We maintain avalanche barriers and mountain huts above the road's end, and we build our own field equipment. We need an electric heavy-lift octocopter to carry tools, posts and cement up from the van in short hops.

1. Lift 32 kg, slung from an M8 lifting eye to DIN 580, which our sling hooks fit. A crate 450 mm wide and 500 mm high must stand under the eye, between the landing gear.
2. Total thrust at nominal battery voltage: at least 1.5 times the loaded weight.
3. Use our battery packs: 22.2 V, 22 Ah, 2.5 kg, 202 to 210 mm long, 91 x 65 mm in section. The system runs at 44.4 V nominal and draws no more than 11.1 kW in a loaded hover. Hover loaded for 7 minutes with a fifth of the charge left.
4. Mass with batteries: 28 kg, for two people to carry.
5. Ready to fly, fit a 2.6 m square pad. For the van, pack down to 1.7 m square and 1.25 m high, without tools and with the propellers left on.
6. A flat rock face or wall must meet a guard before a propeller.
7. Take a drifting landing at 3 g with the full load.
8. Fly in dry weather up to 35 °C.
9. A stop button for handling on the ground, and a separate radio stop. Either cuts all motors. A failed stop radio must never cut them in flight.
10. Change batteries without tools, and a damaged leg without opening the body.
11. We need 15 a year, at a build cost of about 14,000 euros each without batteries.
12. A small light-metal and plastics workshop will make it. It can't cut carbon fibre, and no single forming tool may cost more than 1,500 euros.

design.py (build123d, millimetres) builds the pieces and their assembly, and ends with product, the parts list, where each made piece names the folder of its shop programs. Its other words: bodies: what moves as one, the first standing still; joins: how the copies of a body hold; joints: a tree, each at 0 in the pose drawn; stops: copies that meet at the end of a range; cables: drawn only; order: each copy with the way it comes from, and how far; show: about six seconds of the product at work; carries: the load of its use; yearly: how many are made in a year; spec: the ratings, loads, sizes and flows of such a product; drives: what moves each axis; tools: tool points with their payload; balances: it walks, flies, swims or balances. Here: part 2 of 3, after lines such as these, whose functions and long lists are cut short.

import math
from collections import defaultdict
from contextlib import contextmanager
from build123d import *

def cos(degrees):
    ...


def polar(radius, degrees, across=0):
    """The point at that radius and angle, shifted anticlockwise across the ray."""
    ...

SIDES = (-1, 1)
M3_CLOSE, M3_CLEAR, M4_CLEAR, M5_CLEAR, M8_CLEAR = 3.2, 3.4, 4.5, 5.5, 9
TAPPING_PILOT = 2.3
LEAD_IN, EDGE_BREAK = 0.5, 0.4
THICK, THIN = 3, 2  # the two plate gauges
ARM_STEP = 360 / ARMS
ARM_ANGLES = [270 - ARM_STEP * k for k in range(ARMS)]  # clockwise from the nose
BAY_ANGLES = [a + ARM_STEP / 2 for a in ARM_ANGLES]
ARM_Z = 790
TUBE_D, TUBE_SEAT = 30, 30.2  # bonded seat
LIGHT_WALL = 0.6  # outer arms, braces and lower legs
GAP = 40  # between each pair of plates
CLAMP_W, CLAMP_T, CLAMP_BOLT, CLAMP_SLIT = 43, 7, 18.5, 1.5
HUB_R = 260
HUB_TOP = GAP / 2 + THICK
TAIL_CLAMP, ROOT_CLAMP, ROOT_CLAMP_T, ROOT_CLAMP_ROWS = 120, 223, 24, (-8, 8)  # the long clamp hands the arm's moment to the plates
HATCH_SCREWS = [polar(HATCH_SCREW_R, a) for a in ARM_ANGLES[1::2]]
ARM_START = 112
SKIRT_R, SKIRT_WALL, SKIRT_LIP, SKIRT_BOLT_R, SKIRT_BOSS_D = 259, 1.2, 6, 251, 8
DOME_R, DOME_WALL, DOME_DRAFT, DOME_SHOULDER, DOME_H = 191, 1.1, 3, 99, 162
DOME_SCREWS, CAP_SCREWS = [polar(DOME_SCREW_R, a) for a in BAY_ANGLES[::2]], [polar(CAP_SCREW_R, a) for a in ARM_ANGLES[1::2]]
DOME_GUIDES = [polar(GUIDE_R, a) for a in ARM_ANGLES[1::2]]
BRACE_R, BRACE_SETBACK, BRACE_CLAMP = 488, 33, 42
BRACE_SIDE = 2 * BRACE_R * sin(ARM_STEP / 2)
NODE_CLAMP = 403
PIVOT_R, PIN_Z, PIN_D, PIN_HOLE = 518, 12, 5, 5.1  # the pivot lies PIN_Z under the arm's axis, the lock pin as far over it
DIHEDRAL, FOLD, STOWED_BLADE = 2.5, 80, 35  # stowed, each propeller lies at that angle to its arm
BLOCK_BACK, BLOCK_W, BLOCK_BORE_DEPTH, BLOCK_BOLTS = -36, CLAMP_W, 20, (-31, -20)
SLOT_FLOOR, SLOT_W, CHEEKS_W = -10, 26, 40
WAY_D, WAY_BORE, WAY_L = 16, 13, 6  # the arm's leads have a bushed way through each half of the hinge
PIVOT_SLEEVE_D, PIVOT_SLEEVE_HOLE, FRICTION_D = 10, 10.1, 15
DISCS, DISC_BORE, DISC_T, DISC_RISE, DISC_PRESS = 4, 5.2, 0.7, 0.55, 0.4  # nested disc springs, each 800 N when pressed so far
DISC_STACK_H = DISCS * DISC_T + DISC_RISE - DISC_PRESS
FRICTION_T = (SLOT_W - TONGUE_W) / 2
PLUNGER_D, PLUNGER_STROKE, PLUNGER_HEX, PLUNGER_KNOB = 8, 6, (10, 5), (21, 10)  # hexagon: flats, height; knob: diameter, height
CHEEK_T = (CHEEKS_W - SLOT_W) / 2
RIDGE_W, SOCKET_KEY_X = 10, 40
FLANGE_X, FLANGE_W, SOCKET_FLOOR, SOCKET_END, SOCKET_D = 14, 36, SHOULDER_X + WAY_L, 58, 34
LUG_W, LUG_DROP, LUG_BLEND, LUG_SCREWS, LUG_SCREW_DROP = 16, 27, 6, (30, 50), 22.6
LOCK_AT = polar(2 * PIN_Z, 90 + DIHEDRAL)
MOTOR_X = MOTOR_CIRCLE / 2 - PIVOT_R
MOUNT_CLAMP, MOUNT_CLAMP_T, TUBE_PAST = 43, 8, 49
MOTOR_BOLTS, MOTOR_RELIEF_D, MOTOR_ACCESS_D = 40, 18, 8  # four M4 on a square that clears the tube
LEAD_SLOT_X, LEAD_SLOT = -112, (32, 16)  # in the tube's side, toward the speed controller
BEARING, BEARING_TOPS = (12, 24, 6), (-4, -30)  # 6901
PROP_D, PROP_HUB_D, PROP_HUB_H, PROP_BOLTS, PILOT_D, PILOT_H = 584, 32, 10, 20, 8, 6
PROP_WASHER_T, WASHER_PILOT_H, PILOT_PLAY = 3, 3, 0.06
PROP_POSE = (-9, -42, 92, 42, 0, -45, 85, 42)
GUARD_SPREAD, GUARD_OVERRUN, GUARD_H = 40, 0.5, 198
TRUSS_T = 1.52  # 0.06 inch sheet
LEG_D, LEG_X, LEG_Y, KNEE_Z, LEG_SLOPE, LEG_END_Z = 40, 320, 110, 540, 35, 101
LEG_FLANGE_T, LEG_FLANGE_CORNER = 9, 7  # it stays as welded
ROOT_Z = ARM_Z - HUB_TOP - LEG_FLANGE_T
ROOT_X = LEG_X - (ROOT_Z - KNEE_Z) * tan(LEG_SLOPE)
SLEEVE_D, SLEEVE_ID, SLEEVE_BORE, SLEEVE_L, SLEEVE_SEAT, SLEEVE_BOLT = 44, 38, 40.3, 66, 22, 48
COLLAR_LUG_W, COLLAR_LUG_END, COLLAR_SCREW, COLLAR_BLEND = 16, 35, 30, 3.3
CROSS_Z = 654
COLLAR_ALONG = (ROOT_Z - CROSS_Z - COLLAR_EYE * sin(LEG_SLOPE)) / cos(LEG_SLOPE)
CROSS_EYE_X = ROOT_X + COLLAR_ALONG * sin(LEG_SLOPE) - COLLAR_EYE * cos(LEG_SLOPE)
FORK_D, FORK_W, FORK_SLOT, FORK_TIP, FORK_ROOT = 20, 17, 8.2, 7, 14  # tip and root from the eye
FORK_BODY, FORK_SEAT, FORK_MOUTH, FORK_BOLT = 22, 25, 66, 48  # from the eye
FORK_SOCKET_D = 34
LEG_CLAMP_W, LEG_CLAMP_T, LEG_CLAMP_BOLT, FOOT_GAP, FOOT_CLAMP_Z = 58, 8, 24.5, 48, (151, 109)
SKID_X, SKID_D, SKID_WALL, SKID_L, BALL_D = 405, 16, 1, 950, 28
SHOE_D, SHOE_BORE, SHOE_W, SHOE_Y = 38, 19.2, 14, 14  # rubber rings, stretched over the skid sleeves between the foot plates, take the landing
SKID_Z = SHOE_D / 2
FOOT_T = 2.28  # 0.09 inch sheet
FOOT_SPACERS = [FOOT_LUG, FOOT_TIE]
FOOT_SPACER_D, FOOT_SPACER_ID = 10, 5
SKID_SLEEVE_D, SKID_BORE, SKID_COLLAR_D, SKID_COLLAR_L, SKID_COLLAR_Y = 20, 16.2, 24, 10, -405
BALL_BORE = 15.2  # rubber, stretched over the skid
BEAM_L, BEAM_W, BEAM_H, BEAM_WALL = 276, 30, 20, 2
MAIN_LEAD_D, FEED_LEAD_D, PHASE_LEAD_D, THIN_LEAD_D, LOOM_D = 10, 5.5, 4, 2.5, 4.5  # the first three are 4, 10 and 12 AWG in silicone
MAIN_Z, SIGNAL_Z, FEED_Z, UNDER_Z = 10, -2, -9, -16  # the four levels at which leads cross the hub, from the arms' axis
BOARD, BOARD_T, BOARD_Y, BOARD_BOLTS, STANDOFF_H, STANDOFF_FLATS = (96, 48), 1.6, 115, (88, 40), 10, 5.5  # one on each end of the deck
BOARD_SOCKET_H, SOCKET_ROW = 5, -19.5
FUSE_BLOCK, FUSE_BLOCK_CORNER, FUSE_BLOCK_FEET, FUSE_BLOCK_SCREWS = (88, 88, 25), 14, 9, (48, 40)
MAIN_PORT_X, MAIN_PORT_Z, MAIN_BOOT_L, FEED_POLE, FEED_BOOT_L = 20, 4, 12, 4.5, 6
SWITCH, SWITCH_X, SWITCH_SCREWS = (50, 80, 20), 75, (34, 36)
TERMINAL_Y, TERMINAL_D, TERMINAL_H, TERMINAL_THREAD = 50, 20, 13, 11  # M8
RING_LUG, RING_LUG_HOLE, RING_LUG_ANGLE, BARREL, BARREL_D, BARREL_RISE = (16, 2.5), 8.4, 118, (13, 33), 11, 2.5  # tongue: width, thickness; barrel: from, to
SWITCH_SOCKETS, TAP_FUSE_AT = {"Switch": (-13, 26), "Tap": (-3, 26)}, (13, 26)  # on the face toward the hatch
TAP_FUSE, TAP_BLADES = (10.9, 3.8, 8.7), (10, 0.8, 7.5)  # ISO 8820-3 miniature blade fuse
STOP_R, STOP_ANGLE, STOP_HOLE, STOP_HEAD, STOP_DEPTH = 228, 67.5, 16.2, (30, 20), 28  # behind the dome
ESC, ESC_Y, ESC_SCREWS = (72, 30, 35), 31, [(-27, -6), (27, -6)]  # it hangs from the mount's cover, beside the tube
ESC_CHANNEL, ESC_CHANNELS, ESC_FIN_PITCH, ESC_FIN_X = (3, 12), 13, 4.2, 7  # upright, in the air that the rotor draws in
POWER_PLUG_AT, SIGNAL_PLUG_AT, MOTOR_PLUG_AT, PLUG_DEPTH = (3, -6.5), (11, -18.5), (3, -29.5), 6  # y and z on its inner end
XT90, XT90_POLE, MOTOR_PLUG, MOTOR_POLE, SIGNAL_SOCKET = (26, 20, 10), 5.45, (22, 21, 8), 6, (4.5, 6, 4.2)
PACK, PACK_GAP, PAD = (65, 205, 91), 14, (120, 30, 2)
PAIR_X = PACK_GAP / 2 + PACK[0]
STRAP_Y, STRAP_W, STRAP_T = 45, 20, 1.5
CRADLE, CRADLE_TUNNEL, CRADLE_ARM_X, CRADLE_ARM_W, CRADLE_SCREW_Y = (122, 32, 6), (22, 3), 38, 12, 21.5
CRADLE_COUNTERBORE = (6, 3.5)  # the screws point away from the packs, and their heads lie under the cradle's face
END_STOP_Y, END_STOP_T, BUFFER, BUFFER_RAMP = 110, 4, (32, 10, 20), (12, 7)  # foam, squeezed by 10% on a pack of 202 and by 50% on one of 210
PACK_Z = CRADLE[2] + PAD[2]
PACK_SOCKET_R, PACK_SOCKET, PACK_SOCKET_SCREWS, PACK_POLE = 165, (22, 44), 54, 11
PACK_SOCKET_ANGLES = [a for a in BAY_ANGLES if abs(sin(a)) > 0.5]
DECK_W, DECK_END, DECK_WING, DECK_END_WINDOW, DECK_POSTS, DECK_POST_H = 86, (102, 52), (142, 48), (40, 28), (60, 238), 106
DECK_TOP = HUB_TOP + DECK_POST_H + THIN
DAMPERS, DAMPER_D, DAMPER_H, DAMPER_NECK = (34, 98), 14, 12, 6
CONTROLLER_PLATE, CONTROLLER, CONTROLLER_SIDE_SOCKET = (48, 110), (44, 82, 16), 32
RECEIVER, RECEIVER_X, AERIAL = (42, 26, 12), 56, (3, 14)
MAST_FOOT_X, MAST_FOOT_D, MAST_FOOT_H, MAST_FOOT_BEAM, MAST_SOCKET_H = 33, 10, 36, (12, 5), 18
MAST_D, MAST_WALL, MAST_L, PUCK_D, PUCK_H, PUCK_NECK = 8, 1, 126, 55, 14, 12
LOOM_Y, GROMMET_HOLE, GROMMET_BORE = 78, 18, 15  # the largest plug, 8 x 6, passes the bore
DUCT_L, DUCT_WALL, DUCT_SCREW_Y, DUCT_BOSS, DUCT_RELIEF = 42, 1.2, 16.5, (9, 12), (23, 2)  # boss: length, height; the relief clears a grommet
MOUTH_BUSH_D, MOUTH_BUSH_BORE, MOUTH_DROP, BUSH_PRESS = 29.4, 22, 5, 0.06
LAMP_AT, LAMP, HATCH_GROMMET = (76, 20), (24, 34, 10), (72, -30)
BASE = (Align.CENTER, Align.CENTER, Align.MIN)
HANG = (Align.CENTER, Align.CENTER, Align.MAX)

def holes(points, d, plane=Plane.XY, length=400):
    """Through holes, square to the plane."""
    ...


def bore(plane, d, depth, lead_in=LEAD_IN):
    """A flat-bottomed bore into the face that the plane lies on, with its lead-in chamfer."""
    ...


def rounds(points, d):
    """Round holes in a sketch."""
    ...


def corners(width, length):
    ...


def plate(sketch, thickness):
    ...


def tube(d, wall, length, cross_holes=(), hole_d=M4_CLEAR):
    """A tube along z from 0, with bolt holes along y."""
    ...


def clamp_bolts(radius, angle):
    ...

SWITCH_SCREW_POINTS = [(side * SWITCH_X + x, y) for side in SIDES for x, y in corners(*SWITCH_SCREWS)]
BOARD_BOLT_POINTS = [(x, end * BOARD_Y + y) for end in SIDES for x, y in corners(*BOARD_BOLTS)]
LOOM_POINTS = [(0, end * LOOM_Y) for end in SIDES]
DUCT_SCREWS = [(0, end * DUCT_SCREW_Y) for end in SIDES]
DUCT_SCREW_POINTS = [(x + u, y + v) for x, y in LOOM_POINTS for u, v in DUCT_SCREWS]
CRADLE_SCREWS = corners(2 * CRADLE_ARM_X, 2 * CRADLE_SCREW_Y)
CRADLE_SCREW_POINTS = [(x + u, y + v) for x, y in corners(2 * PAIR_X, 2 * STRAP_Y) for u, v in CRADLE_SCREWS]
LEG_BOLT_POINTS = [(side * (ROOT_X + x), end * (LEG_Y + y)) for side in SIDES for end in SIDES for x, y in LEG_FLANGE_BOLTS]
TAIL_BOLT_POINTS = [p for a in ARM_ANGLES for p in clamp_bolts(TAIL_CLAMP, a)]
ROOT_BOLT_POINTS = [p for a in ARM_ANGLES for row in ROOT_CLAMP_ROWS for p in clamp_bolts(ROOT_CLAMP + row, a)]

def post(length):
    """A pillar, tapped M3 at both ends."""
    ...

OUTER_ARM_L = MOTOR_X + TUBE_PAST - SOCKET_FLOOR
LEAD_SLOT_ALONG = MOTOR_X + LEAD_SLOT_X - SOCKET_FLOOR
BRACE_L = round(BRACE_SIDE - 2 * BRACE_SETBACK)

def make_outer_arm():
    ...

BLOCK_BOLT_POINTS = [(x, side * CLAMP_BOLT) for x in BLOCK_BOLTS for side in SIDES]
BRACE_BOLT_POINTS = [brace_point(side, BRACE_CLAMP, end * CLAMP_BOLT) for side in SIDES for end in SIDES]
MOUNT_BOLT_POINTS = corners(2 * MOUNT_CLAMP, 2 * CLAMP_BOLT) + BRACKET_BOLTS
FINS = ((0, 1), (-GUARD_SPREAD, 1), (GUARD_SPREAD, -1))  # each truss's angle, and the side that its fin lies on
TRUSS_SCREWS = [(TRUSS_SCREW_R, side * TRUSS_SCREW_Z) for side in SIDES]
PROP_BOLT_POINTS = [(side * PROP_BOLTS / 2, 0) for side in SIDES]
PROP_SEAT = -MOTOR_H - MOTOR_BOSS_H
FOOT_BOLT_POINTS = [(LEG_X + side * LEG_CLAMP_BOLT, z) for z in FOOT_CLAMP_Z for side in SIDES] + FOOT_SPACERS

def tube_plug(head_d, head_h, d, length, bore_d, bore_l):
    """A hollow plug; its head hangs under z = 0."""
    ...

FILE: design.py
def make_foot_spacer():
    return tube(FOOT_SPACER_D, (FOOT_SPACER_D - FOOT_SPACER_ID) / 2, FOOT_GAP)


SKID_BOLTS = [SKID_L / 2 + side * LEG_Y for side in SIDES]


def make_skid():
    return tube(SKID_D, SKID_WALL, SKID_L, SKID_BOLTS, M3_CLEAR)


def skid_ring(d, length):
    with BuildPart() as part:
        Cylinder(d / 2, length, align=BASE)
        chamfer(part.edges().filter_by(GeomType.CIRCLE), LEAD_IN)
        bore(Plane.XY.offset(length), SKID_BORE, length)
    return part.part


def make_skid_sleeve():
    with BuildPart() as part:
        add(skid_ring(SKID_SLEEVE_D, FOOT_GAP))
        holes([(0, FOOT_GAP / 2)], M3_CLEAR, Plane.XZ)
    return part.part


def make_skid_collar():
    """A stop ring behind the skid's nose."""
    with BuildPart() as part:
        add(skid_ring(SKID_COLLAR_D, SKID_COLLAR_L))
        holes([(0, SKID_COLLAR_L / 2)], 3, Plane.XZ.offset(SKID_COLLAR_D / 2), SKID_COLLAR_D)  # tapped M3
    return part.part


def make_skid_shoe():
    with BuildPart() as part:
        Cylinder(SHOE_D / 2, SHOE_W)
        fillet(part.edges().filter_by(GeomType.CIRCLE), 2)
        holes([(0, 0)], SHOE_BORE)
    return part.part


def make_skid_ball():
    """A rubber ball end; the skid's end lies at its centre."""
    with BuildPart() as part:
        Sphere(BALL_D / 2)
        Cylinder(BALL_BORE / 2, BALL_D, align=HANG, mode=Mode.SUBTRACT)
    return part.part


BEAM_BOLT_POINTS = [(0, end * LEG_Y + side * CLAMP_BOLT) for end in SIDES for side in SIDES]


def make_hook_beam():
    """A channel with its back at z = 0; it lies on the cross tubes' clamps, flanges up, and the load's eye hangs free under it"""
    with BuildPart() as part:
        with BuildSketch(Plane.XZ):
            Rectangle(BEAM_W, BEAM_H, align=(Align.CENTER, Align.MAX))
            with Locations((0, -BEAM_WALL)):
                Rectangle(BEAM_W - 2 * BEAM_WALL, BEAM_H, align=(Align.CENTER, Align.MAX), mode=Mode.SUBTRACT)
        extrude(amount=BEAM_L / 2, both=True)
        holes(BEAM_BOLT_POINTS, M3_CLEAR)
        holes([(0, 0)], M8_CLEAR)
    return part.part


def make_eye_bolt():
    """DIN 580 M8."""
    with BuildPart() as part:
        Cylinder(10, 6, align=HANG)
        Cylinder(4, 13, align=BASE)
        with Locations((0, 0, -18)):
            Torus(14, 4, rotation=(0, 90, 0))
    return part.part


# ---------------------------------------------------------------- electrics

def make_power_board():
    """One for each pair of packs: a 5 V converter, the main switch's latch, two isolated pack inputs and four speed controllers' sockets."""
    with BuildSketch() as face:
        Rectangle(*BOARD)
        rounds(corners(*BOARD_BOLTS), M3_CLOSE)
    return plate(face.sketch, BOARD_T)


def make_standoff():
    with BuildPart() as part:
        with BuildSketch():
            RegularPolygon(STANDOFF_FLATS / 2, 6, major_radius=False)
        extrude(amount=STANDOFF_H)
        holes([(0, 0)], 3)
    return part.part


def feed_port(angle):
    """Where the fuse block's pair of leads leaves, straight for the arm at that angle."""
    return FUSE_BLOCK[0] / 2 if angle % 90 == 0 else (FUSE_BLOCK[0] - FUSE_BLOCK_CORNER) * cos(45)


def make_fuse_block():
    """Plus and minus bus plates, each with two M8 studs, and eight MIDI fuses under a clip-on cover; z = 0 is the plate's underside."""
    with BuildPart() as part:
        with Locations((0, 0, -FUSE_BLOCK_FEET)):
            Box(*FUSE_BLOCK, align=HANG)
        chamfer(part.edges().filter_by(Axis.Z), FUSE_BLOCK_CORNER)
        chamfer(part.edges().group_by(Axis.Z)[0], 1)
        with Locations(*corners(*FUSE_BLOCK_SCREWS)):
            Cylinder(4, FUSE_BLOCK_FEET, align=HANG)
            Cylinder(1.5, 7, align=HANG, mode=Mode.SUBTRACT)
        with Locations(*[(*p, MAIN_PORT_Z - GAP / 2) for p in corners(2 * MAIN_PORT_X, FUSE_BLOCK[1])]):
            Cylinder(MAIN_LEAD_D / 2 + 1, 2 * MAIN_BOOT_L, rotation=(90, 0, 0))
        with Locations(*[Rot(0, 0, a) * Pos(feed_port(a), side * FEED_POLE, FEED_Z - GAP / 2) for a in ARM_ANGLES for side in SIDES]):
            Cylinder(FEED_LEAD_D / 2 + 0.75, 2 * FEED_BOOT_L, rotation=(0, 90, 0))
    return part.part


TERMINALS = [(0, end * TERMINAL_Y) for end in SIDES]


def make_main_switch():
    """Joins the two packs of a pair, through its fuse, while its board's latch is set; z = 0 is the plate's underside.

    The tap leaves the terminal at +y through the blade fuse beside it.
    """
    height = SWITCH[2]
    with BuildPart() as part:
        Box(*SWITCH, align=HANG)
        chamfer(part.edges().group_by(Axis.Z)[0], 1)
        with BuildSketch():
            SlotCenterToCenter(2 * TERMINAL_Y, TERMINAL_D, rotation=90)
        extrude(amount=-TERMINAL_H)
        with Locations(*[(*p, -TERMINAL_H) for p in TERMINALS]):
            Cylinder(4, TERMINAL_THREAD, align=BASE, mode=Mode.SUBTRACT)
        with Locations((0, -SWITCH[1] / 8, -height)), GridLocations(5, 0, 9, 1):  # fins
            Box(3, SWITCH[1] / 2, 3, align=BASE, mode=Mode.SUBTRACT)
        with Locations(*[(*p, -height) for p in SWITCH_SOCKETS.values()]):
            Box(*SIGNAL_SOCKET, align=BASE, mode=Mode.SUBTRACT)
        with Locations((*TAP_FUSE_AT, -height)):
            Box(*TAP_BLADES, align=BASE, mode=Mode.SUBTRACT)
        with Locations(*corners(*SWITCH_SCREWS)):
            Cylinder(1.5, 7, align=HANG, mode=Mode.SUBTRACT)
    return part.part


def make_tap_fuse():
    """Its blades stand on z = 0."""
    with BuildPart() as part:
        Box(*TAP_FUSE, align=HANG)
        Box(*TAP_BLADES, align=BASE)
    return part.part


def make_ring_lug():
    """Its tongue hangs under z = 0, and its sleeved barrel points along x."""
    (width, thickness), (start, end) = RING_LUG, BARREL
    with BuildPart() as part:
        with BuildSketch():
            Circle(width / 2)
            Rectangle(start + 2, BARREL_D - 2, align=(Align.MIN, Align.CENTER))
            rounds([(0, 0)], RING_LUG_HOLE)
        extrude(amount=-thickness)
        with BuildSketch(Plane.YZ.offset(start)):
            with Locations((0, BARREL_RISE)):
                Circle(BARREL_D / 2)
        extrude(amount=end - start)
    return part.part


def make_stop_button():
    """A latching mushroom head for a 16 mm panel hole; z = 0 is the plate's upper face."""
    head_d, height = STOP_HEAD
    with BuildPart() as part:
        with Locations((0, 0, height)):
            Cylinder(head_d / 2, height / 2, align=HANG)
        fillet(part.edges().group_by(Axis.Z)[-1], 5)
        Cylinder(10, height / 2, align=BASE)
        Cylinder(8, STOP_DEPTH, align=HANG)
    return part.part


def make_stop_nut():
    with BuildPart() as part:
        with BuildSketch():
            RegularPolygon(9.5, 6, major_radius=False)
        extrude(amount=-4)
        holes([(0, 0)], 16)
    return part.part


def plug_section(size):
    """The cut corners key it."""
    with BuildSketch() as end:
        Rectangle(*size[1:])
        chamfer(end.vertices().group_by(Axis.X)[0], 0.3 * size[2])
    return end.sketch


def keyed_plug(size):
    with BuildPart() as part:
        with BuildSketch(Plane.YZ):
            add(plug_section(size))
        extrude(amount=-size[0])
    return part.part


def make_power_plug():
    return keyed_plug(XT90)


def make_motor_plug():
    return keyed_plug(MOTOR_PLUG)


def make_speed_controller():
    """It hangs under z = 0, fins toward +y. Its three sockets lie on the inner end, in the open, with a finger's room between the two large plugs."""
    length, width, height = ESC
    with BuildPart() as part:
        Box(*ESC, align=HANG)
        with Locations((ESC_FIN_X, width / 2)), GridLocations(ESC_FIN_PITCH, 0, ESC_CHANNELS, 1):
            Box(*ESC_CHANNEL, height, align=(Align.CENTER, Align.MAX, Align.MAX), mode=Mode.SUBTRACT)
        with BuildSketch(Plane.YZ.offset(-length / 2)):
            for point, size in ((POWER_PLUG_AT, XT90), (MOTOR_PLUG_AT, MOTOR_PLUG)):
                with Locations(point):
                    add(plug_section(size))
            with Locations(SIGNAL_PLUG_AT):
                Rectangle(*SIGNAL_SOCKET[:2])
        extrude(amount=PLUG_DEPTH, mode=Mode.SUBTRACT)
        with Locations(*ESC_SCREWS):
            Cylinder(1.5, 7, align=HANG, mode=Mode.SUBTRACT)
    return part.part


def make_pack_socket():
    """An anti-spark panel socket; z = 0 is the plate's underside."""
    with BuildPart() as part:
        with BuildSketch(Plane.XY.offset(-15)):
            RectangleRounded(*PACK_SOCKET, 2)
        extrude(amount=24)
        with BuildSketch():
            SlotOverall(PACK_SOCKET_SCREWS + 8, PACK_SOCKET[0] - 1, rotation=90)
            rounds([(0, side * PACK_SOCKET_SCREWS / 2) for side in SIDES], 3)
        extrude(amount=-5)
        with Locations((0, 0, 1)):
            Box(PACK_SOCKET[0] - 3, PACK_SOCKET[1] - 3, 10, align=BASE, mode=Mode.SUBTRACT)
    return part.part


def make_pack_plug():
    with BuildPart() as part:
        Box(PACK_SOCKET[0] - 3, PACK_SOCKET[1] - 3, 9, align=BASE)
        with BuildSketch(Plane.XY.offset(8.5)):
            RectangleRounded(*PACK_SOCKET, 2)
        extrude(amount=21.5)
    return part.part


def make_pack():
    with BuildPart() as part:
        Box(*PACK, align=BASE)
        fillet(part.edges().filter_by(Axis.Y), 3)
    return part.part


STOP_FACE = END_STOP_Y - STRAP_Y
CRADLE_ARMS = [(side * CRADLE_ARM_X, 0) for side in SIDES]


def make_pack_cradle():
    """Carries one end of two packs. The strap slides through its tunnel, over the plate, and each pack has an end stop at +y for a foam buffer."""
    (stop_w, buffer_t, buffer_h), height, arm = BUFFER, CRADLE[2], CRADLE_ARM_W / 2
    half = [(arm, -CRADLE_SCREW_Y - arm), (arm, STOP_FACE - buffer_t), (stop_w / 2, STOP_FACE), (stop_w / 2, STOP_FACE + END_STOP_T)]
    with BuildPart() as part:
        with BuildSketch():
            Rectangle(*CRADLE[:2])
            with Locations(*CRADLE_ARMS):
                Polygon(*half, *[(-x, y) for x, y in half[::-1]], align=None)
        extrude(amount=height)
        with BuildSketch(Plane.XY.offset(height)):
            with Locations(*CRADLE_ARMS), Locations((0, STOP_FACE + END_STOP_T / 2)):
                RectangleRounded(stop_w, END_STOP_T, 1.5)
        extrude(amount=buffer_h)
        Box(CRADLE[0], *CRADLE_TUNNEL, align=BASE, mode=Mode.SUBTRACT)
        with Locations(Plane.XY.offset(height)), Locations(*CRADLE_SCREWS):
            CounterBoreHole(M3_CLEAR / 2, CRADLE_COUNTERBORE[0] / 2, CRADLE_COUNTERBORE[1])
    return part.part


def make_pack_buffer():
    """Its back lies at y = 0; the ramps lead a pack in from either side."""
    (width, thickness, height), (run, rise) = BUFFER, BUFFER_RAMP
    half = [(width / 2 - run, -thickness), (width / 2, rise - thickness), (width / 2, 0)]
    with BuildSketch() as face:
        Polygon(*half, *[(-x, y) for x, y in half[::-1]], align=None)
    return plate(face.sketch, height)


def make_loom_duct():
    """Stands between the inner packs: their stop, a closed way for the leads from the deck to the hub, and a prop for the deck."""
    boss_l, boss_h = DUCT_BOSS
    ends = [(0, 0, side * DECK_POST_H / 2) for side in SIDES]
    with BuildPart() as part:
        with BuildSketch():
            RectangleRounded(PACK_GAP, DUCT_L, 3)
        extrude(amount=DECK_POST_H / 2, both=True)
        Box(PACK_GAP - 2 * DUCT_WALL, DUCT_L - 4 * DUCT_WALL, DECK_POST_H - 2 * boss_h, mode=Mode.SUBTRACT)
        Box(PACK_GAP - 2 * DUCT_WALL, DUCT_L - 2 * boss_l, DECK_POST_H, mode=Mode.SUBTRACT)
        with Locations(*ends):
            Box(PACK_GAP, DUCT_RELIEF[0], 2 * DUCT_RELIEF[1], mode=Mode.SUBTRACT)
            with Locations(*DUCT_SCREWS):
                Cylinder(TAPPING_PILOT / 2, 2 * (boss_h - THICK), mode=Mode.SUBTRACT)  # blind
    return part.part


def make_pack_pad():
    with BuildSketch() as face:
        RectangleRounded(*PAD[:2], 5)
    return plate(face.sketch, PAD[2])


def make_pack_strap():
    """A hook-and-loop strap round two packs and their cradle; z = 0 is the roof of the cradle's tunnel."""
    height = PACK_Z - CRADLE_TUNNEL[1] + PACK[2]
    with BuildPart() as part:
        with BuildSketch(Plane.XZ):
            with Locations((0, height / 2)):
                RectangleRounded(2 * (PACK[0] + STRAP_T), height + 2 * STRAP_T, STRAP_T + 1)
                RectangleRounded(2 * PACK[0], height, 1, mode=Mode.SUBTRACT)
        extrude(amount=STRAP_W / 2, both=True)
    return part.part


def make_deck_post():
    return post(DECK_POST_H)


MAST_FOOT_POINTS = [(side * MAST_FOOT_X, 0) for side in SIDES]


def make_deck():
    with BuildSketch() as face:
        Rectangle(DECK_W, 2 * BOARD_Y)
        Rectangle(*DECK_WING)  # for the two receivers
        with Locations(*[(0, end * BOARD_Y) for end in SIDES]):
            Rectangle(*DECK_END)
        fillet(face.vertices(), 3)
        with Locations(*[(0, end * (BOARD_Y + 3)) for end in SIDES]):
            RectangleRounded(*DECK_END_WINDOW, 6, mode=Mode.SUBTRACT)
        rounds(corners(*DECK_POSTS) + MAST_FOOT_POINTS + BOARD_BOLT_POINTS + DUCT_SCREW_POINTS, M3_CLEAR)
        rounds(corners(*DAMPERS), DAMPER_NECK)
        rounds(LOOM_POINTS, GROMMET_HOLE)
        RectangleRounded(CONTROLLER[0], CONTROLLER[1] - 8, 8, mode=Mode.SUBTRACT)
    return plate(face.sketch, THIN)


def make_controller_plate():
    with BuildSketch() as face:
        RectangleRounded(*CONTROLLER_PLATE, 6)
        rounds(corners(*DAMPERS), DAMPER_NECK)
    return plate(face.sketch, THIN)


def make_damper():
    """A thin-walled silicone ball, buttoned into a plate at each end. Four at 0.4 N/mm carry 60 g at 26 Hz; the rotors turn at 60 to 110 Hz."""
    half, neck, ball, wall = DAMPER_H / 2, DAMPER_NECK / 2, DAMPER_D / 2, 0.8
    with BuildPart() as part:
        with BuildSketch(Plane.XZ.shift_origin((0, 0, half))):
            with BuildLine():
                ThreePointArc((neck + 1.5, -half), (ball, 0), (neck + 1.5, half))
                ThreePointArc((neck + 1, 1 - half), (ball - wall, 0), (neck + 1, half - 1))
                for end in SIDES:
                    Polyline(*[(r, end * z) for r, z in ((neck + 1.5, half), (neck, half), (neck, half + THIN), (neck + 1.5, half + THIN),
                                                         (neck, half + THIN + 1.5), (neck - 1, half + THIN + 1.5), (neck - 1, half - 1), (neck + 1, half - 1))])
            make_face()
        revolve(axis=Axis.Z)
    return part.part


def case(size):
    with BuildPart() as part:
        Box(*size, align=BASE)
        fillet(part.edges().filter_by(Axis.Z), 4)
        chamfer(part.edges().group_by(Axis.Z)[-1], 1)
    return part.part


def make_flight_controller():
    with BuildPart() as part:
        add(case(CONTROLLER))
        with Locations(*[(0, side * CONTROLLER[1] / 2, CONTROLLER[2] / 2) for side in SIDES]):
            Box(30, 2, 8, mode=Mode.SUBTRACT)  # the rows of sockets
        with Locations((CONTROLLER[0] / 2, CONTROLLER_SIDE_SOCKET, CONTROLLER[2] / 2)):
            Box(*SIGNAL_SOCKET, mode=Mode.SUBTRACT)
    return part.part


def make_receiver():
    with BuildPart() as part:
        add(case(RECEIVER))
        with Locations(*[(side * RECEIVER[0] / 4, (RECEIVER[1] + AERIAL[1]) / 2, RECEIVER[2] / 2) for side in SIDES]):
            Cylinder(AERIAL[0] / 2, AERIAL[1], rotation=(90, 0, 0))
    return part.part


def make_status_lamp():
    with BuildPart() as part:
        add(case(LAMP))
        with Locations((0, 0, LAMP[2])):  # the lens
            Cylinder(8, 2, align=BASE)
    return part.part


def make_mast_foot():
    """A bridge over the flight controller, with the mast's socket."""
    beam_w, beam_t = MAST_FOOT_BEAM
    with BuildPart() as part:
        with Locations(*MAST_FOOT_POINTS):
            Cylinder(MAST_FOOT_D / 2, MAST_FOOT_H, align=BASE)
        with BuildSketch(Plane.XY.offset(MAST_FOOT_H)):
            SlotCenterToCenter(2 * MAST_FOOT_X, beam_w)
        extrude(amount=beam_t)
        with Locations((0, 0, MAST_FOOT_H + beam_t)):
            Cylinder(MAST_D / 2 + 3, MAST_SOCKET_H, align=BASE)
        bore(Plane.XY.offset(MAST_FOOT_H + beam_t + MAST_SOCKET_H), MAST_D + 0.3, MAST_SOCKET_H)
        holes(MAST_FOOT_POINTS, TAPPING_PILOT, length=20)
    return part.part

def make_mast():
    return tube(MAST_D, MAST_WALL, MAST_L)


def make_satellite_puck():
    """z = 0 is the mast's upper end."""
    with BuildPart() as part:
        Cylinder(PUCK_D / 2, PUCK_H, align=BASE)
        fillet(part.edges().group_by(Axis.Z)[-1], 6)
        Cylinder(MAST_D / 2 + 2, PUCK_NECK, align=HANG)
        Cylinder(MAST_D / 2 + 0.05, PUCK_NECK, align=HANG, mode=Mode.SUBTRACT)
    return part.part


def grommet(panel):
    with BuildPart() as part:
        Cylinder(GROMMET_HOLE / 2, panel, align=BASE)
        with Locations((0, 0, -0.75), (0, 0, panel + 0.75)):
            Cylinder(GROMMET_HOLE / 2 + 1.5, 1.5)
        holes([(0, 0)], GROMMET_BORE)
    return part.part


def make_hub_grommet():
    return grommet(THICK)


def make_deck_grommet():
    return grommet(THIN)


def make_hinge_bush():
    """Lines the way through block and socket, where the leads slide as the arm folds, and keeps them between the tongue's prongs."""
    with BuildPart() as part:
        Cylinder(WAY_D / 2 + 1.5, 1.5, align=HANG)
        Cylinder((WAY_D + BUSH_PRESS) / 2, WAY_L, align=BASE)
        holes([(0, 0)], WAY_BORE)
        fillet(part.edges().filter_by(GeomType.CIRCLE).group_by(SortBy.RADIUS)[0], 1)
    return part.part


def make_mouth_bush():
    """Rubber edging where the leads enter the inner arm."""
    return tube_plug(TUBE_D, 2, MOUTH_BUSH_D, 8, MOUTH_BUSH_BORE, 10)


def make_arm_grommet():
    """Edging round the lead slot, in the outer arm's own frame."""
    length, width = LEAD_SLOT
    with BuildPart() as lips:
        add(tube(TUBE_D + 2, LIGHT_WALL + 2, OUTER_ARM_L))
        with BuildSketch(Plane.YZ):
            with Locations((0, LEAD_SLOT_ALONG)):
                SlotOverall(length + 3, width + 3, rotation=90)
                SlotOverall(length - 2, width - 2, rotation=90, mode=Mode.SUBTRACT)
        extrude(amount=TUBE_D, mode=Mode.INTERSECT)
        add(make_outer_arm(), mode=Mode.SUBTRACT)
    return lips.part


# ---------------------------------------------------------------- standard fasteners

# Screws in plain nuts and in tapped metal are set with medium threadlocker.
CAP_HEAD = {3: (5.5, 2.5), 4: (7, 3), 5: (8.5, 4), 8: (13, 6)}  # head, key
LOCKNUT = {3: (5.5, 2.4, 4), 4: (7, 3.2, 5), 5: (8, 4.7, 6.2), 8: (13, 6.8, 9.2)}  # across flats, hexagon, height


def make_screw(d, length):
    """ISO 4762."""
    head, key = CAP_HEAD[d]
    with BuildPart() as part:
        Cylinder(head / 2, d, align=BASE)
        Cylinder(d / 2, length, align=HANG)
        with BuildSketch(Plane.XY.offset(d)):
            RegularPolygon(key / 2, 6, major_radius=False)
        extrude(amount=-0.55 * d, mode=Mode.SUBTRACT)
    return part.part


def make_locknut(d):
    """ISO 10511."""
    flats, hexagon, height = LOCKNUT[d]
    with BuildPart() as part:
        with BuildSketch():
            RegularPolygon(flats / 2, 6, major_radius=False)
        extrude(amount=hexagon)
        Cylinder(0.47 * flats, height, align=BASE)
        holes([(0, 0)], d)
    return part.part


def make_nut():
    """ISO 4032 M3."""
    flats, height, _ = LOCKNUT[3]
    with BuildPart() as part:
        with BuildSketch():
            RegularPolygon(flats / 2, 6, major_radius=False)
        extrude(amount=height)
        holes([(0, 0)], 3)
    return part.part


def make_tapping_screw():
    with BuildPart() as part:
        Cone(2.75, 2.2, 2.4, align=BASE)
        Cylinder(1.45, 7.2, align=HANG)
        with Locations((0, 0, -7.2)):
            Cone(0.3, 1.45, 2.3, align=HANG)
        with Locations((0, 0, 2.4)), PolarLocations(0, 2, 0, 180):
            Box(3, 0.7, 2.4, mode=Mode.SUBTRACT)
    return part.part


def make_lock_body():
    """The index plunger's threaded body; z = 0 is the cheek's outer face."""
    flats, height = PLUNGER_HEX
    with BuildPart() as part:
        with BuildSketch():
            RegularPolygon(flats / 2, 6, major_radius=False)
        extrude(amount=height)
        Cylinder(PLUNGER_D / 2, CHEEK_T, align=HANG)
        holes([(0, 0)], PIN_HOLE)
    return part.part


def make_lock_pin():
    """The plunger's hardened pin and its knob. A spring holds it in; pulled and turned, it rests out."""
    knob_d, knob_h = PLUNGER_KNOB
    with BuildPart() as part:
        with Locations((0, 0, PLUNGER_HEX[1])):
            Cylinder(PIN_D / 2 - 0.01, PLUNGER_HEX[1] + CHEEK_T + PLUNGER_STROKE, align=HANG)
            chamfer(part.edges().group_by(Axis.Z)[0], LEAD_IN)
            Cone(knob_d / 3, knob_d / 2, knob_h / 2, align=BASE)
        with Locations((0, 0, PLUNGER_HEX[1] + knob_h / 2)):
            Cylinder(knob_d / 2, knob_h / 2, align=BASE)
        fillet(part.edges().group_by(Axis.Z)[-1], 2)
    return part.part


def pivot_ring(d, length):
    return tube(d, (d - PIN_HOLE) / 2, length)


def make_pivot_sleeve():
    """Slides in the near cheek, so that the pivot bolt presses the tongue on the friction washer without bending the cheeks."""
    return pivot_ring(PIVOT_SLEEVE_D, CHEEK_T + FRICTION_T)


def make_friction_washer():
    return pivot_ring(FRICTION_D, FRICTION_T)


def make_disc_spring():
    """At its free height; the pivot's nut presses it flatter."""
    with BuildPart() as part:
        with BuildSketch(Plane.XZ):
            Polygon((FRICTION_D / 2, 0), (FRICTION_D / 2, DISC_T), (DISC_BORE / 2, DISC_RISE + DISC_T), (DISC_BORE / 2, DISC_RISE), align=None)
        revolve(axis=Axis.Z)
    return part.part


# ---------------------------------------------------------------- where each copy goes, in the order of assembly

PLACES, BODIES, JOINS, ORDER = defaultdict(list), defaultdict(list), [], []
JOINTS, STOPS, DRIVES, CABLES = [], [], [], []
benches = [ORDER]
X, Y, UP, DOWN = Vector(1, 0, 0), Vector(0, 1, 0), Vector(0, 0, 1), Vector(0, 0, -1)
FLIP = Rot(180, 0, 0)
ALONG_X = Plane.YZ.location  # lays a piece's z along x and its y upward
FACING_FRONT, FACING_BACK = Rot(90, 0, 0), Rot(-90, 0, 0)  # lay a piece's z along -y, along +y
HUB = Pos(0, 0, ARM_Z)
ARM_FRAMES = [HUB * Rot(0, 0, a) for a in ARM_ANGLES]
BAY_FRAMES = [HUB * Rot(0, 0, a) for a in BAY_ANGLES]
PAIR_FRAMES = [HUB * Rot(0, 0, turn) for turn in (0, 180)]  # the right pair of packs with its switch and the rear board; the others, half a turn on
BOARD_FRAMES = [pair * Pos(0, BOARD_Y, DECK_TOP + STANDOFF_H) for pair in PAIR_FRAMES]
SWITCH_FRAMES = [pair * Pos(SWITCH_X, 0, GAP / 2) for pair in PAIR_FRAMES]
LUG_PLACES = [Pos(*p, -TERMINAL_H) * Rot(0, 0, end * RING_LUG_ANGLE) for end, p in zip(SIDES, TERMINALS)]
ESC_PLACE = Pos(MOTOR_X, ESC_Y, GAP / 2)
STOP_FRAME = HUB * Rot(0, 0, STOP_ANGLE) * Pos(STOP_R, 0, HUB_TOP)
OUTER_FRAMES = [arm * Pos(PIVOT_R, 0, -PIN_Z) * Rot(0, -DIHEDRAL, 0) * Pos(0, 0, PIN_Z) for arm in ARM_FRAMES]
MOTOR_FRAMES = [outer * Pos(MOTOR_X, 0, -GAP / 2 - THICK) for outer in OUTER_FRAMES]


def spot(frame, point=(0, 0, 0)):
    return [round(v, 3) for v in (frame * Pos(*point)).position]


def way(frame, direction=UP):
    return [round(v, 5) for v in ((frame * Pos(*direction)).position - frame.position).normalized()]


def name_copies(piece, places, body):
    first = len(PLACES[piece]) + 1
    PLACES[piece] += places
    names = [f"{piece}-{first + k}" for k in range(len(places))]
    BODIES[body] += names
    return names


def step(names, source, travel):
    benches[-1].append({"put": names, "from": list(source), "travel": travel} if source else {"put": names})


def fit(piece, places, source=None, travel=60, body="frame"):
    """Adds copies of a piece in one step; source is the side that they come from."""
    names = name_copies(piece, places, body)
    step(names, source, travel)
    return names


def drive_in(piece, places, travel=70, body="frame"):
    """Screws or nuts, which all come in along their own common axis."""
    return fit(piece, places, way(places[0]), travel, body)


@contextmanager
def aside(name, source, travel):
    """What is fitted within is built aside, and then goes on as one."""
    benches.append([])
    yield
    steps = benches.pop()
    benches[-1].append({"group": name, "steps": steps})
    step(["@" + name], source, travel)


def join(first, others, kind):
    JOINS.extend([first, other, kind] for other in others)


def bolt(d, length, heads, grip, body="frame", nut="Locknut"):
    """Bolts and their nuts through a stack of that grip."""
    names = drive_in(f"Screw M{d}x{length}", heads, length + 10, body)
    drive_in(f"{nut} M{d}", [at * Pos(0, 0, -grip) * FLIP for at in heads], length - grip + 10, body)
    return names


def slip_on(held, piece, places, travel, body="frame"):
    """Slides clamps onto a tube, each with its lead-in first."""
    for at in places:
        join(held, fit(piece, [at], way(at, DOWN), travel, body), "clamp")


CRADLE_PLACES = [Pos(x, y) * Rot(0, 0, 180 * (y < 0)) for x, y in corners(2 * PAIR_X, 2 * STRAP_Y)]


def lay_out_hub():
    floor, ceiling, under, over = (HUB * Pos(0, 0, z) for z in (-GAP / 2, GAP / 2, -HUB_TOP, HUB_TOP))
    lower = fit("Lower hub plate", [under])[0]
    for nut in fit("Press nut", [floor * Pos(*p) for p in HATCH_SCREWS], UP, 10):
        join(lower, [nut], "press")
    roots = []
    for leg, frame in enumerate(LEG_FRAMES, 1):
        handed = Pos() if way(frame, Y)[1] * frame.position.Y > 0 else FLIP
        fit("Leg rib", [frame * Pos(ROOT_X, 0, ARM_Z) * handed], UP, 20)
        with aside(f"leg root {leg}", DOWN, 40):
            flange = fit("Leg flange", [frame * Pos(ROOT_X, 0, ROOT_Z + LEG_FLANGE_T / 2) * handed])[0]
            roots += fit("Root sleeve", [frame * LEG_ROOT], DOWN, 30)
            join(flange, roots[-1:], "weld")  # TIG fillet
    # A whole leg comes off by these three screws, its cross tube's bolt and the skid; the hub stays shut.
    drive_in("Screw M5x20", [Pos(*p, ROOT_Z) * FLIP for p in LEG_BOLT_POINTS], 25)

    pipes = []
    for k, arm in enumerate(ARM_FRAMES, 1):
        with aside(f"inner arm {k}", UP, 60):
            tail = arm * Pos(ARM_START, 0) * ALONG_X
            pipes += fit("Inner arm", [tail])
            for piece, r in (("Tube clamp", NODE_CLAMP), ("Root clamp", ROOT_CLAMP), ("Tube clamp", TAIL_CLAMP)):
                slip_on(pipes[-1], piece, [arm * Pos(r, 0) * ALONG_X], r - ARM_START + ROOT_CLAMP_T)
            join(pipes[-1], fit("Mouth bush", [tail], way(arm, -X), 15), "press")
    for bay in BAY_FRAMES:
        fit("Hub skirt", [bay], way(bay, X), 60)
    with aside("hub lid", UP, 60):
        upper = fit("Upper hub plate", [ceiling])[0]
        mounts = [ceiling * Rot(0, 0, a) * Pos(PACK_SOCKET_R, 0) for a in PACK_SOCKET_ANGLES]
        sockets = fit("Pack socket", mounts, DOWN, 30)
        drive_in("Screw M3x8", [at * Pos(0, side * PACK_SOCKET_SCREWS / 2, THICK) for at in mounts for side in SIDES], 20)
        for nut in fit("Press nut", [ceiling * Pos(*p) * FLIP for p in DOME_SCREWS + CRADLE_SCREW_POINTS], DOWN, 10):
            join(upper, [nut], "press")
        for grommet_copy in fit("Hub grommet", [ceiling * Pos(*p) for p in LOOM_POINTS], UP, 20):
            join(upper, [grommet_copy], "snap")
        cradles = fit("Pack cradle", [over * at for at in CRADLE_PLACES], UP, 20)
        drive_in("Screw M3x8", [over * Pos(*p, CRADLE[2] - CRADLE_COUNTERBORE[1]) for p in CRADLE_SCREW_POINTS], 20)
        fit("Dome guide", [over * Pos(*p) for p in DOME_GUIDES], UP, 20)
        fit("Loom duct", [over * Pos(*p, DECK_POST_H / 2) for p in LOOM_POINTS], UP, 20)
        drive_in("Tapping screw", [ceiling * Pos(*p) * FLIP for p in DUCT_SCREW_POINTS + DOME_GUIDES], 15)
        fit("Fuse block", [ceiling], DOWN, 20)
        switches = fit("Main switch", SWITCH_FRAMES, DOWN, 20)
        drive_in("Screw M3x8", [over * Pos(*p) for p in corners(*FUSE_BLOCK_SCREWS) + SWITCH_SCREW_POINTS], 20)
        # All eight 4 AWG leads are joined here, while the lid lies on its back; they stay clear of the arms as it goes on.
        lugs = [switch * at for switch in SWITCH_FRAMES for at in LUG_PLACES]
        fit("Ring lug", lugs, DOWN, 20)
        drive_in("Screw M8x12", [at * Pos(0, 0, -RING_LUG[1]) * FLIP for at in lugs], 20)
        for switch, fuse in zip(switches, fit("Tap fuse", [at * Pos(*TAP_FUSE_AT, -SWITCH[2]) for at in SWITCH_FRAMES], DOWN, 15)):
            join(switch, [fuse], "press")  # held by its spring contacts, and pulled out by hand
        fit("Stop button", [STOP_FRAME], UP, 40)
        fit("Stop nut", [STOP_FRAME * Pos(0, 0, -THICK)], DOWN, 35)
        fit("Deck post", [over * Pos(*p) for p in corners(*DECK_POSTS)], UP, 20)
        drive_in("Screw M3x10", [ceiling * Pos(*p) * FLIP for p in corners(*DECK_POSTS)], 20)
    points = TAIL_BOLT_POINTS + ROOT_BOLT_POINTS + [polar(SKIRT_BOLT_R, a) for a in BAY_ANGLES]
    bolt(3, 50, [over * Pos(*p) for p in points], GAP + 2 * THICK, nut="Nut")
    drive_in("Screw M5x12", [over * Pos(*p) for p in LEG_BOLT_POINTS], 20)
    return cradles, pipes, roots, list(zip(sockets, mounts))


def lay_out_hatch():
    """Closed once the arms' feed leads are screwed to the fuse block, straight up through the opening; the cover comes in between the legs."""
    cover = HUB * Pos(0, 0, -HUB_TOP - THIN)
    with aside("hatch", DOWN, 30):
        lid = fit("Hatch cover", [cover])[0]
        join(lid, fit("Deck grommet", [cover * Pos(*HATCH_GROMMET)], DOWN, 20), "snap")
        join(lid, fit("Status lamp", [cover * Pos(*LAMP_AT) * FLIP], DOWN, 20), "glue")  # foam tape
    ORDER[-1] = {"put": ["@hatch"], "path": [[0, 0, -30], [0, -HUB_R, 0], [0, 0, -ARM_Z]]}
    drive_in("Screw M3x8", [cover * Pos(*p) * FLIP for p in HATCH_SCREWS], ARM_Z)


def lay_out_nodes(pipes):
    top = GAP / 2 + THIN
    hinges = []
    for k, (arm, pipe) in enumerate(zip(ARM_FRAMES, pipes), 1):
        hinge = arm * Pos(PIVOT_R, 0)
        with aside(f"hinge {k}", way(arm, X), 40):
            block = fit("Hinge block", [hinge])[0]
            join(block, fit("Hinge bush", [hinge * Pos(BLOCK_BACK + BLOCK_BORE_DEPTH, 0) * ALONG_X], way(arm, -X), 35), "press")
            washer = fit("Friction washer", [across(hinge, -PIN_Z, -SLOT_W)], way(arm, X), 25)[0]
            join(block, [washer], "glue")
        join(block, [pipe], "glue")  # epoxy
        hinges.append((block, washer))
    fit("Node plate", [arm * Pos(0, 0, -top) for arm in ARM_FRAMES], DOWN, 30)
    for k, bay in enumerate(BAY_FRAMES, 1):
        middle = bay * Pos(BRACE_R * cos(ARM_STEP / 2), 0)
        with aside(f"brace {k}", UP, 60):
            brace = fit("Brace", [middle * Pos(0, -BRACE_L / 2) * FACING_BACK])[0]
            slip_on(brace, "Tube clamp", [middle * Rot(0, 0, side * 90) * Pos(BRACE_CLAMP - BRACE_SIDE / 2, 0) * ALONG_X for side in SIDES], 20)
    fit("Node plate", [arm * Pos(0, 0, GAP / 2) for arm in ARM_FRAMES], UP, 30)
    points = BRACE_BOLT_POINTS + [(PIVOT_R + x, y) for x, y in BLOCK_BOLT_POINTS]
    bolt(3, 50, [arm * Pos(*p, top) for arm in ARM_FRAMES for p in points], 2 * top)
    bolt(3, 50, [arm * Pos(*p, -top) * FLIP for arm in ARM_FRAMES for p in clamp_bolts(NODE_CLAMP, 0)], 2 * top)
    return hinges


LEG_FRAMES = [Rot(0, 0, turn) * Pos(0, side * LEG_Y) for turn in (0, 180) for side in SIDES]  # x points outward
LEG_ROOT = Pos(ROOT_X, 0, ROOT_Z) * Rot(0, 180 - LEG_SLOPE, 0) * Rot(0, 0, 180)  # z runs down the upper leg, x outward and up
KNEE = Pos(LEG_X, 0, KNEE_Z)


def across(frame, z, d):
    """The place of a bolt's head on a round piece of diameter d, at z along it."""
    return frame * Pos(0, -d / 2, z) * FACING_FRONT


def lay_out_gear(roots):
    foot_face = FOOT_GAP / 2 + FOOT_T
    for leg, (frame, root) in enumerate(zip(LEG_FRAMES, roots), 1):
        slope, above, below = frame * LEG_ROOT, frame * KNEE * Rot(0, -LEG_SLOPE, 0) * Rot(0, 0, 180), frame * KNEE * Rot(0, 180, 0)
        upper = fit("Upper leg", [slope * Pos(0, 0, SLEEVE_SEAT)], way(slope))[0]
        collar = slope * Pos(0, 0, COLLAR_ALONG)
        join(upper, fit("Leg collar", [collar], way(slope), 180), "clamp")
        drive_in("Screw M4x16", [across(collar * Pos(COLLAR_SCREW, 0), 0, COLLAR_LUG_W)], 25)
        with aside(f"knee {leg}", way(slope), 60):
            knee = fit("Knee sleeve", [above]) + fit("Knee sleeve", [below], DOWN, 30)
            join(knee[0], knee[1:], "weld")  # TIG butt seam
        join(upper, [root, knee[0]], "glue")  # epoxy; the bolt through each sleeve is a safety pin, only snug
        lower = fit("Lower leg", [below * Pos(0, 0, SLEEVE_SEAT)], DOWN)[0]
        join(lower, knee[1:], "glue")
        for at in (slope, above, below):
            bolt(4, 50, [across(at, SLEEVE_BOLT, SLEEVE_D) if way(at, Y) == way(frame, Y) else across(at * Rot(0, 0, 180), SLEEVE_BOLT, SLEEVE_D)], SLEEVE_D)
        slip_on(lower, "Leg clamp", [frame * Pos(LEG_X, 0, z) for z in FOOT_CLAMP_Z], 70)
        join(lower, fit("Leg plug", [frame * Pos(LEG_X, 0, LEG_END_Z)], DOWN, 20), "press")
        fit("Foot plate", [frame * Pos(0, foot_face) * FACING_FRONT], way(frame, Y), 30)
        fit("Foot spacer", [frame * Pos(x, FOOT_GAP / 2, z) * FACING_FRONT for x, z in FOOT_SPACERS], way(frame, -Y), 30)
        with aside(f"shoes {leg}", way(frame, -Y), 30):
            sleeve_copy = fit("Skid sleeve", [frame * Pos(SKID_X, FOOT_GAP / 2, SKID_Z) * FACING_FRONT * Rot(0, 0, 90)])[0]
            for end in SIDES:
                join(sleeve_copy, fit("Skid shoe", [frame * Pos(SKID_X, end * SHOE_Y, SKID_Z) * FACING_FRONT], way(frame, Y * end), 25), "press")
        fit("Foot plate", [frame * Pos(0, -FOOT_GAP / 2) * FACING_FRONT], way(frame, -Y), 30)
        bolt(4, 60, [frame * Pos(x, -foot_face, z) * FACING_FRONT for x, z in FOOT_BOLT_POINTS], 2 * foot_face)
    for side in SIDES:
        line = Pos(side * SKID_X, SKID_L / 2, SKID_Z) * FACING_FRONT * Rot(0, 0, side * 90)
        skid = fit("Skid", [line], -Y, 650)[0]
        bolt(3, 25, [across(line, z, SKID_SLEEVE_D) for z in SKID_BOLTS], SKID_SLEEVE_D)
        collar = Pos(side * SKID_X, SKID_COLLAR_Y, SKID_Z) * FACING_FRONT * Rot(0, 0, -90)
        fit("Skid collar", [collar], -Y, 90)
        drive_in("Screw M3x6", [across(collar, SKID_COLLAR_L / 2, SKID_D + 2 * 6)], 20)
        for end, turn in zip(SIDES, (FACING_FRONT, FACING_BACK)):
            join(skid, fit("Skid ball", [Pos(side * SKID_X, end * SKID_L / 2, SKID_Z) * turn], Y * end, 30), "press")

    for end, name in zip(SIDES, ("front", "rear")):
        forks = [Pos(side * CROSS_EYE_X, end * LEG_Y, CROSS_Z) * Rot(0, -90 * side, 0) for side in SIDES]
        with aside(f"{name} cross tube", DOWN, 60):
            rail = fit("Cross tube", [forks[0] * Pos(0, 0, FORK_SEAT)])[0]
            slip_on(rail, "Tube clamp", [Pos(0, end * LEG_Y, CROSS_Z) * ALONG_X], CROSS_EYE_X)
            for side, fork in zip(SIDES, forks):
                join(rail, fit("Cross fork", [fork], X * side), "glue")
            bolt(4, 40, [across(fork, FORK_BOLT, FORK_SOCKET_D) for fork in forks], FORK_SOCKET_D)
        bolt(5, 25, [across(fork, 0, FORK_W) for fork in forks], FORK_W)
    beam = Pos(0, 0, CROSS_Z + GAP / 2)
    with aside("load hook", UP, 30):
        fit("Hook beam", [beam * FLIP])
        eye = fit("Eye bolt", [beam], DOWN, 40)[0]
        drive_in("Locknut M8", [beam * Pos(0, 0, BEAM_WALL)], 25)
    ORDER[-1] = {"put": ["@load hook"], "path": [[0, 0, 45], [0, -2 * HUB_R, 0], [0, 0, -ARM_Z]]}
    heads = [beam * Pos(*p, -GAP) * FLIP for p in BEAM_BOLT_POINTS]
    bolt(3, 50, heads, GAP + BEAM_WALL)
    return eye, spot(beam, (0, 0, -28))


def lay_out_outer_arm(k, block, washer):
    """Outer arm k with its motor and guard, built aside and pinned into its hinge."""
    arm, rotor, lock = f"arm {k + 1}", f"rotor {k + 1}", f"lock {k + 1}"
    hinge, outer, motor = ARM_FRAMES[k] * Pos(PIVOT_R, 0), OUTER_FRAMES[k], MOTOR_FRAMES[k]
    mount, up, down = outer * Pos(MOTOR_X, 0), way(outer), way(outer, DOWN)
    with aside(f"outer arm {k + 1}", way(outer, X), 40):
        fit("Motor plate", [motor], body=arm)
        along = outer * Pos(SOCKET_FLOOR, 0) * ALONG_X
        with aside(f"outer tube {k + 1}", up, 50):
            pipe = fit("Outer arm", [along], body=arm)[0]
            for piece, side in zip(("Mount clamp", "Tube clamp"), SIDES):
                slip_on(pipe, piece, [mount * Pos(side * MOUNT_CLAMP, 0) * Rot(0, 0, 180) * ALONG_X], 110, arm)
            join(pipe, fit("Arm grommet", [along], way(outer, Y), 20, arm), "snap")
        fit("Guard bracket", [mount], up, 50, arm)
        fit("Mount cover", [mount * Pos(0, 0, GAP / 2)], up, 20, arm)
        drive_in("Screw M4x8", [mount * Pos(-MOUNT_CLAMP, 0, GAP / 2 + THIN)], 15, arm)
        bolt(3, 50, [mount * Pos(*p, GAP / 2 + THIN) for p in MOUNT_BOLT_POINTS], GAP + THICK + THIN, arm)
        fixed = (name_copies("Motor base", [motor], arm) + name_copies("Motor stator", [motor], arm)
                 + name_copies("Motor bearing", [motor * Pos(0, 0, z) for z in BEARING_TOPS], arm))
        bell = name_copies("Motor bell", [motor * Rot(0, 0, PROP_POSE[k] - ARM_ANGLES[k])], rotor)
        step(fixed + bell, down, 30)
        drive_in("Screw M4x10", [motor * Pos(*p, THICK) for p in corners(MOTOR_BOLTS, MOTOR_BOLTS)], 60, arm)
        esc = outer * ESC_PLACE
        controller = fit("Speed controller", [esc], way(outer, Y), 40, arm)[0]
        drive_in("Screw M3x8", [esc * Pos(*p, THIN) for p in ESC_SCREWS], 15, arm)
        for piece, point in (("Power plug", POWER_PLUG_AT), ("Motor plug", MOTOR_PLUG_AT)):
            plug = fit(piece, [esc * Pos(PLUG_DEPTH - ESC[0] / 2, *point)], way(outer, -X), 25, arm)
            join(controller, plug, "press")  # held by its spring contacts, and pulled out by hand
        trusses = []
        for angle, side in FINS:
            ray = mount * Rot(0, 0, angle)
            trusses += fit("Guard truss", [ray * Pos(0, TRUSS_T / 2) * FACING_FRONT], way(ray, X), 40, arm)
            drive_in("Tapping screw", [ray * Pos(r, -side * TRUSS_T / 2, z) * Rot(90 * side, 0, 0) for r, z in TRUSS_SCREWS], 15, arm)
        join(fit("Guard arc", [mount * Pos(0, 0, GUARD_H / 2)], up, 20, arm)[0], trusses, "glue")  # epoxy on the tabs
        join(fit("Guard arc", [mount * Pos(0, 0, -GUARD_H / 2 - THIN)], down, 20, arm)[0], trusses, "glue")
        with aside(f"socket {k + 1}", way(outer, -X), 60):
            socket = fit("Arm socket", [outer], body=arm)[0]
            join(socket, fit("Hinge bush", [along * FLIP], way(outer, X), 55, arm), "press")
        join(socket, [pipe], "clamp")
        drive_in("Screw M4x6", [outer * Pos(SOCKET_KEY_X, 0, GAP / 2)], 15, arm)
        drive_in("Screw M4x16", [across(outer * Pos(x, 0), -LUG_SCREW_DROP, LUG_W) for x in LUG_SCREWS], 25, arm)
    # The disc springs press the tongue on its washer with 3.2 kN: 5 N m of friction or more, against 3.2 N m from the arm's weight.
    # So an unlocked arm stays where it is put, folded too, and takes about 20 N at the motor to move.
    pivot = across(hinge, -PIN_Z, CHEEKS_W)
    fit("Pivot sleeve", [pivot * FLIP], way(pivot), 15)
    drive_in("Screw M5x50", [pivot], 60)
    for n in range(DISCS):
        drive_in("Disc spring", [pivot * Pos(0, 0, -CHEEKS_W - n * DISC_T) * FLIP], 20)
    drive_in("Locknut M5", [pivot * Pos(0, 0, -CHEEKS_W - DISC_STACK_H) * FLIP], 20)
    lock_place = across(hinge * Pos(LOCK_AT[0], 0), LOCK_AT[1] - PIN_Z, CHEEKS_W)
    step(name_copies("Lock body", [lock_place], "frame") + name_copies("Lock pin", [lock_place], lock), way(lock_place), 25)
    stowed = (ARM_ANGLES[k] + STOWED_BLADE - PROP_POSE[k]) % 180
    JOINTS.extend([
        {"name": lock, "type": "slide", "on": "frame", "moves": lock, "at": spot(lock_place), "axis": way(lock_place), "range": [0, PLUNGER_STROKE]},
        {"name": f"fold {k + 1}", "type": "hinge", "on": "frame", "moves": arm, "at": spot(hinge, (0, 0, -PIN_Z)), "axis": way(hinge, Y),
         "range": [0, FOLD], "after": {lock: PLUNGER_STROKE, rotor: stowed}, "holds_by": [washer, socket]},
        {"name": rotor, "type": "hinge", "on": arm, "moves": rotor, "at": spot(motor), "axis": up}])
    STOPS.extend({"joint": f"fold {k + 1}", "at": end, "between": [socket, block]} for end in (0, FOLD))
    # Direct drive at 180 rpm/V, 0.053 N m an ampere: 47 A rated, 74 A peak. At 44.4 V the propeller reaches 6560 rpm, 3.7 N m and 132 N,
    # 1.7 times the loaded weight in all; a hover with the full load takes 5050 rpm and 2.2 N m.
    DRIVES.append({"joint": rotor, "by": [fixed[1], bell[0]], "rated": 2.5, "peak": 3.9, "speed": 6560 * 6, "brake": False})


def lay_out_propeller(k):
    rotor, anticlockwise = f"rotor {k + 1}", k % 2 == 0
    seat = MOTOR_FRAMES[k] * Rot(0, 0, PROP_POSE[k] - ARM_ANGLES[k]) * Pos(0, 0, PROP_SEAT)
    down = way(seat, DOWN)
    fit("Left propeller" if anticlockwise else "Right propeller", [seat], down, 50, rotor)
    washer = seat * Pos(0, 0, -PROP_HUB_H - PROP_WASHER_T)
    fit("Propeller washer", [washer], down, 20, rotor)
    drive_in("Screw M4x20", [washer * Pos(*p) * FLIP for p in PROP_BOLT_POINTS], 30, rotor)


CONTROLLER_Z = DECK_TOP + DAMPER_H + THIN
MAST_Z = DECK_TOP + MAST_FOOT_H + MAST_FOOT_BEAM[1]
PACK_XS = [side * (PAIR_X + end * PACK[0] / 2) for side in SIDES for end in SIDES]


def lay_out_dome(cradles, sockets):
    over, deck_top = HUB * Pos(0, 0, HUB_TOP), HUB * Pos(0, 0, DECK_TOP)
    under_deck = deck_top * Pos(0, 0, -THIN)
    for cradle, pad in zip(cradles, fit("Pack pad", [over * at * Pos(0, 0, CRADLE[2]) for at in CRADLE_PLACES], UP, 20)):
        join(cradle, [pad], "glue")
    for cradle, at in zip(cradles, CRADLE_PLACES):
        join(cradle, fit("Pack buffer", [over * at * Pos(x, STOP_FACE, CRADLE[2]) for x, _ in CRADLE_ARMS], UP, 30), "glue")
    with aside("avionics", UP, 40):
        deck = fit("Deck", [under_deck])[0]
        dampers = fit("Damper", [deck_top * Pos(*p) for p in corners(*DAMPERS)], UP, 20)
        join(deck, dampers + fit("Deck grommet", [under_deck * Pos(*p) for p in LOOM_POINTS], UP, 20), "snap")
        carrier = fit("Controller plate", [deck_top * Pos(0, 0, DAMPER_H)], UP, 20)[0]
        join(carrier, dampers, "snap")
        join(carrier, fit("Flight controller", [HUB * Pos(0, 0, CONTROLLER_Z)], UP, 20), "glue")  # foam tape
        join(deck, fit("Receiver", [deck_top * Pos(RECEIVER_X, 0) * Rot(0, 0, -90)], UP, 20), "glue")  # foam tape
        join(deck, fit("Stop receiver", [deck_top * Pos(-RECEIVER_X, 0) * Rot(0, 0, 90)], UP, 20), "glue")
        fit("Standoff", [deck_top * Pos(*p) for p in BOARD_BOLT_POINTS], UP, 20)
        drive_in("Screw M3x6", [under_deck * Pos(*p) * FLIP for p in BOARD_BOLT_POINTS], 20)
        foot = fit("Mast foot", [deck_top], UP, 40)
        drive_in("Tapping screw", [under_deck * Pos(*p) * FLIP for p in MAST_FOOT_POINTS], 15)
        mast = fit("Mast", [HUB * Pos(0, 0, MAST_Z)], UP, 30)[0]
        join(mast, foot + fit("Satellite puck", [HUB * Pos(0, 0, MAST_Z + MAST_L)], UP, 30), "glue")
    drive_in("Screw M3x10", [deck_top * Pos(*p) for p in corners(*DECK_POSTS)], 20)
    drive_in("Tapping screw", [deck_top * Pos(*p) for p in DUCT_SCREW_POINTS], 15)
    fit("Power board", BOARD_FRAMES, UP, 20)
    drive_in("Screw M3x6", [deck_top * Pos(*p, STANDOFF_H + BOARD_T) for p in BOARD_BOLT_POINTS], 20)
    packs = [fit("Pack", [over * Pos(x, 0, PACK_Z)], X * math.copysign(1, x), 160)[0] for x in PACK_XS]
    # Each strap lies open in its cradle's tunnel while the packs slide in between the buffers, up to the ducts, and is closed over the outer pack.
    straps = name_copies("Pack strap", [over * at * Pos(0, 0, CRADLE_TUNNEL[1]) for at in CRADLE_PLACES], "frame")
    benches[-1].append({"put": straps, "in_place": "threaded"})
    for k, strap in enumerate(straps):
        join(strap, packs[k // 2 * 2:k // 2 * 2 + 2], "tie")  # closed by its own hooks and loops
    for (socket, _), plug in zip(sockets, fit("Pack plug", [at * Pos(0, 0, 1) for _, at in sockets], UP, 20)):
        join(socket, [plug], "press")  # held by its spring contacts, and pulled out by hand
    with aside("canopy", UP, 320):
        fit("Dome", [over])
        fit("Cap", [over * Pos(0, 0, DOME_H)], UP, 20)
        drive_in("Tapping screw", [over * Pos(*p, DOME_H - DOME_WALL) * FLIP for p in CAP_SCREWS], 15)
    drive_in("Dome screw", [over * Pos(*p, DOME_WALL) for p in DOME_SCREWS], 20)


# ---------------------------------------------------------------- wiring

def via(frame, point, direction, body="frame"):
    return [body, spot(frame, point), way(frame, direction)]


def cable(d, colour, *points):
    CABLES.append({"d": d, "finish": f"{colour} rubber", "through": list(points)})


SOCKET_TOP = DECK_TOP + STANDOFF_H + BOARD_T + BOARD_SOCKET_H

CONTROLLER_SOCKET_Z = CONTROLLER_Z + CONTROLLER[2] / 2
DUCT_PLACES = {"Signal 4": (-1, -1), "Bus": (0, -1), "Switch": (1, -1), "Signal 3": (-1, 0), "Tap": (0, 0), "Signal 1": (1, 0),
               "Lamp": (-1, 1), "Signal 2": (0, 1), "Stop button": (1, 1)}
SUPPLY_POLES = {"Tap": -1.5, "Bus": 1.5}  # these two leads share the supply plug
SIGNAL_WAYS = {"Signal 1": [((24, 74), (1, -0.4)), ((56, 65), (1, 0.2))], "Signal 2": [],
               "Signal 3": [((-24, 74), (-1, -0.4)), ((-56, 65), (-1, 0.2))], "Signal 4": [((-22, 64), (-1, -0.7)), ((-46, 46), (-1, -1))]}
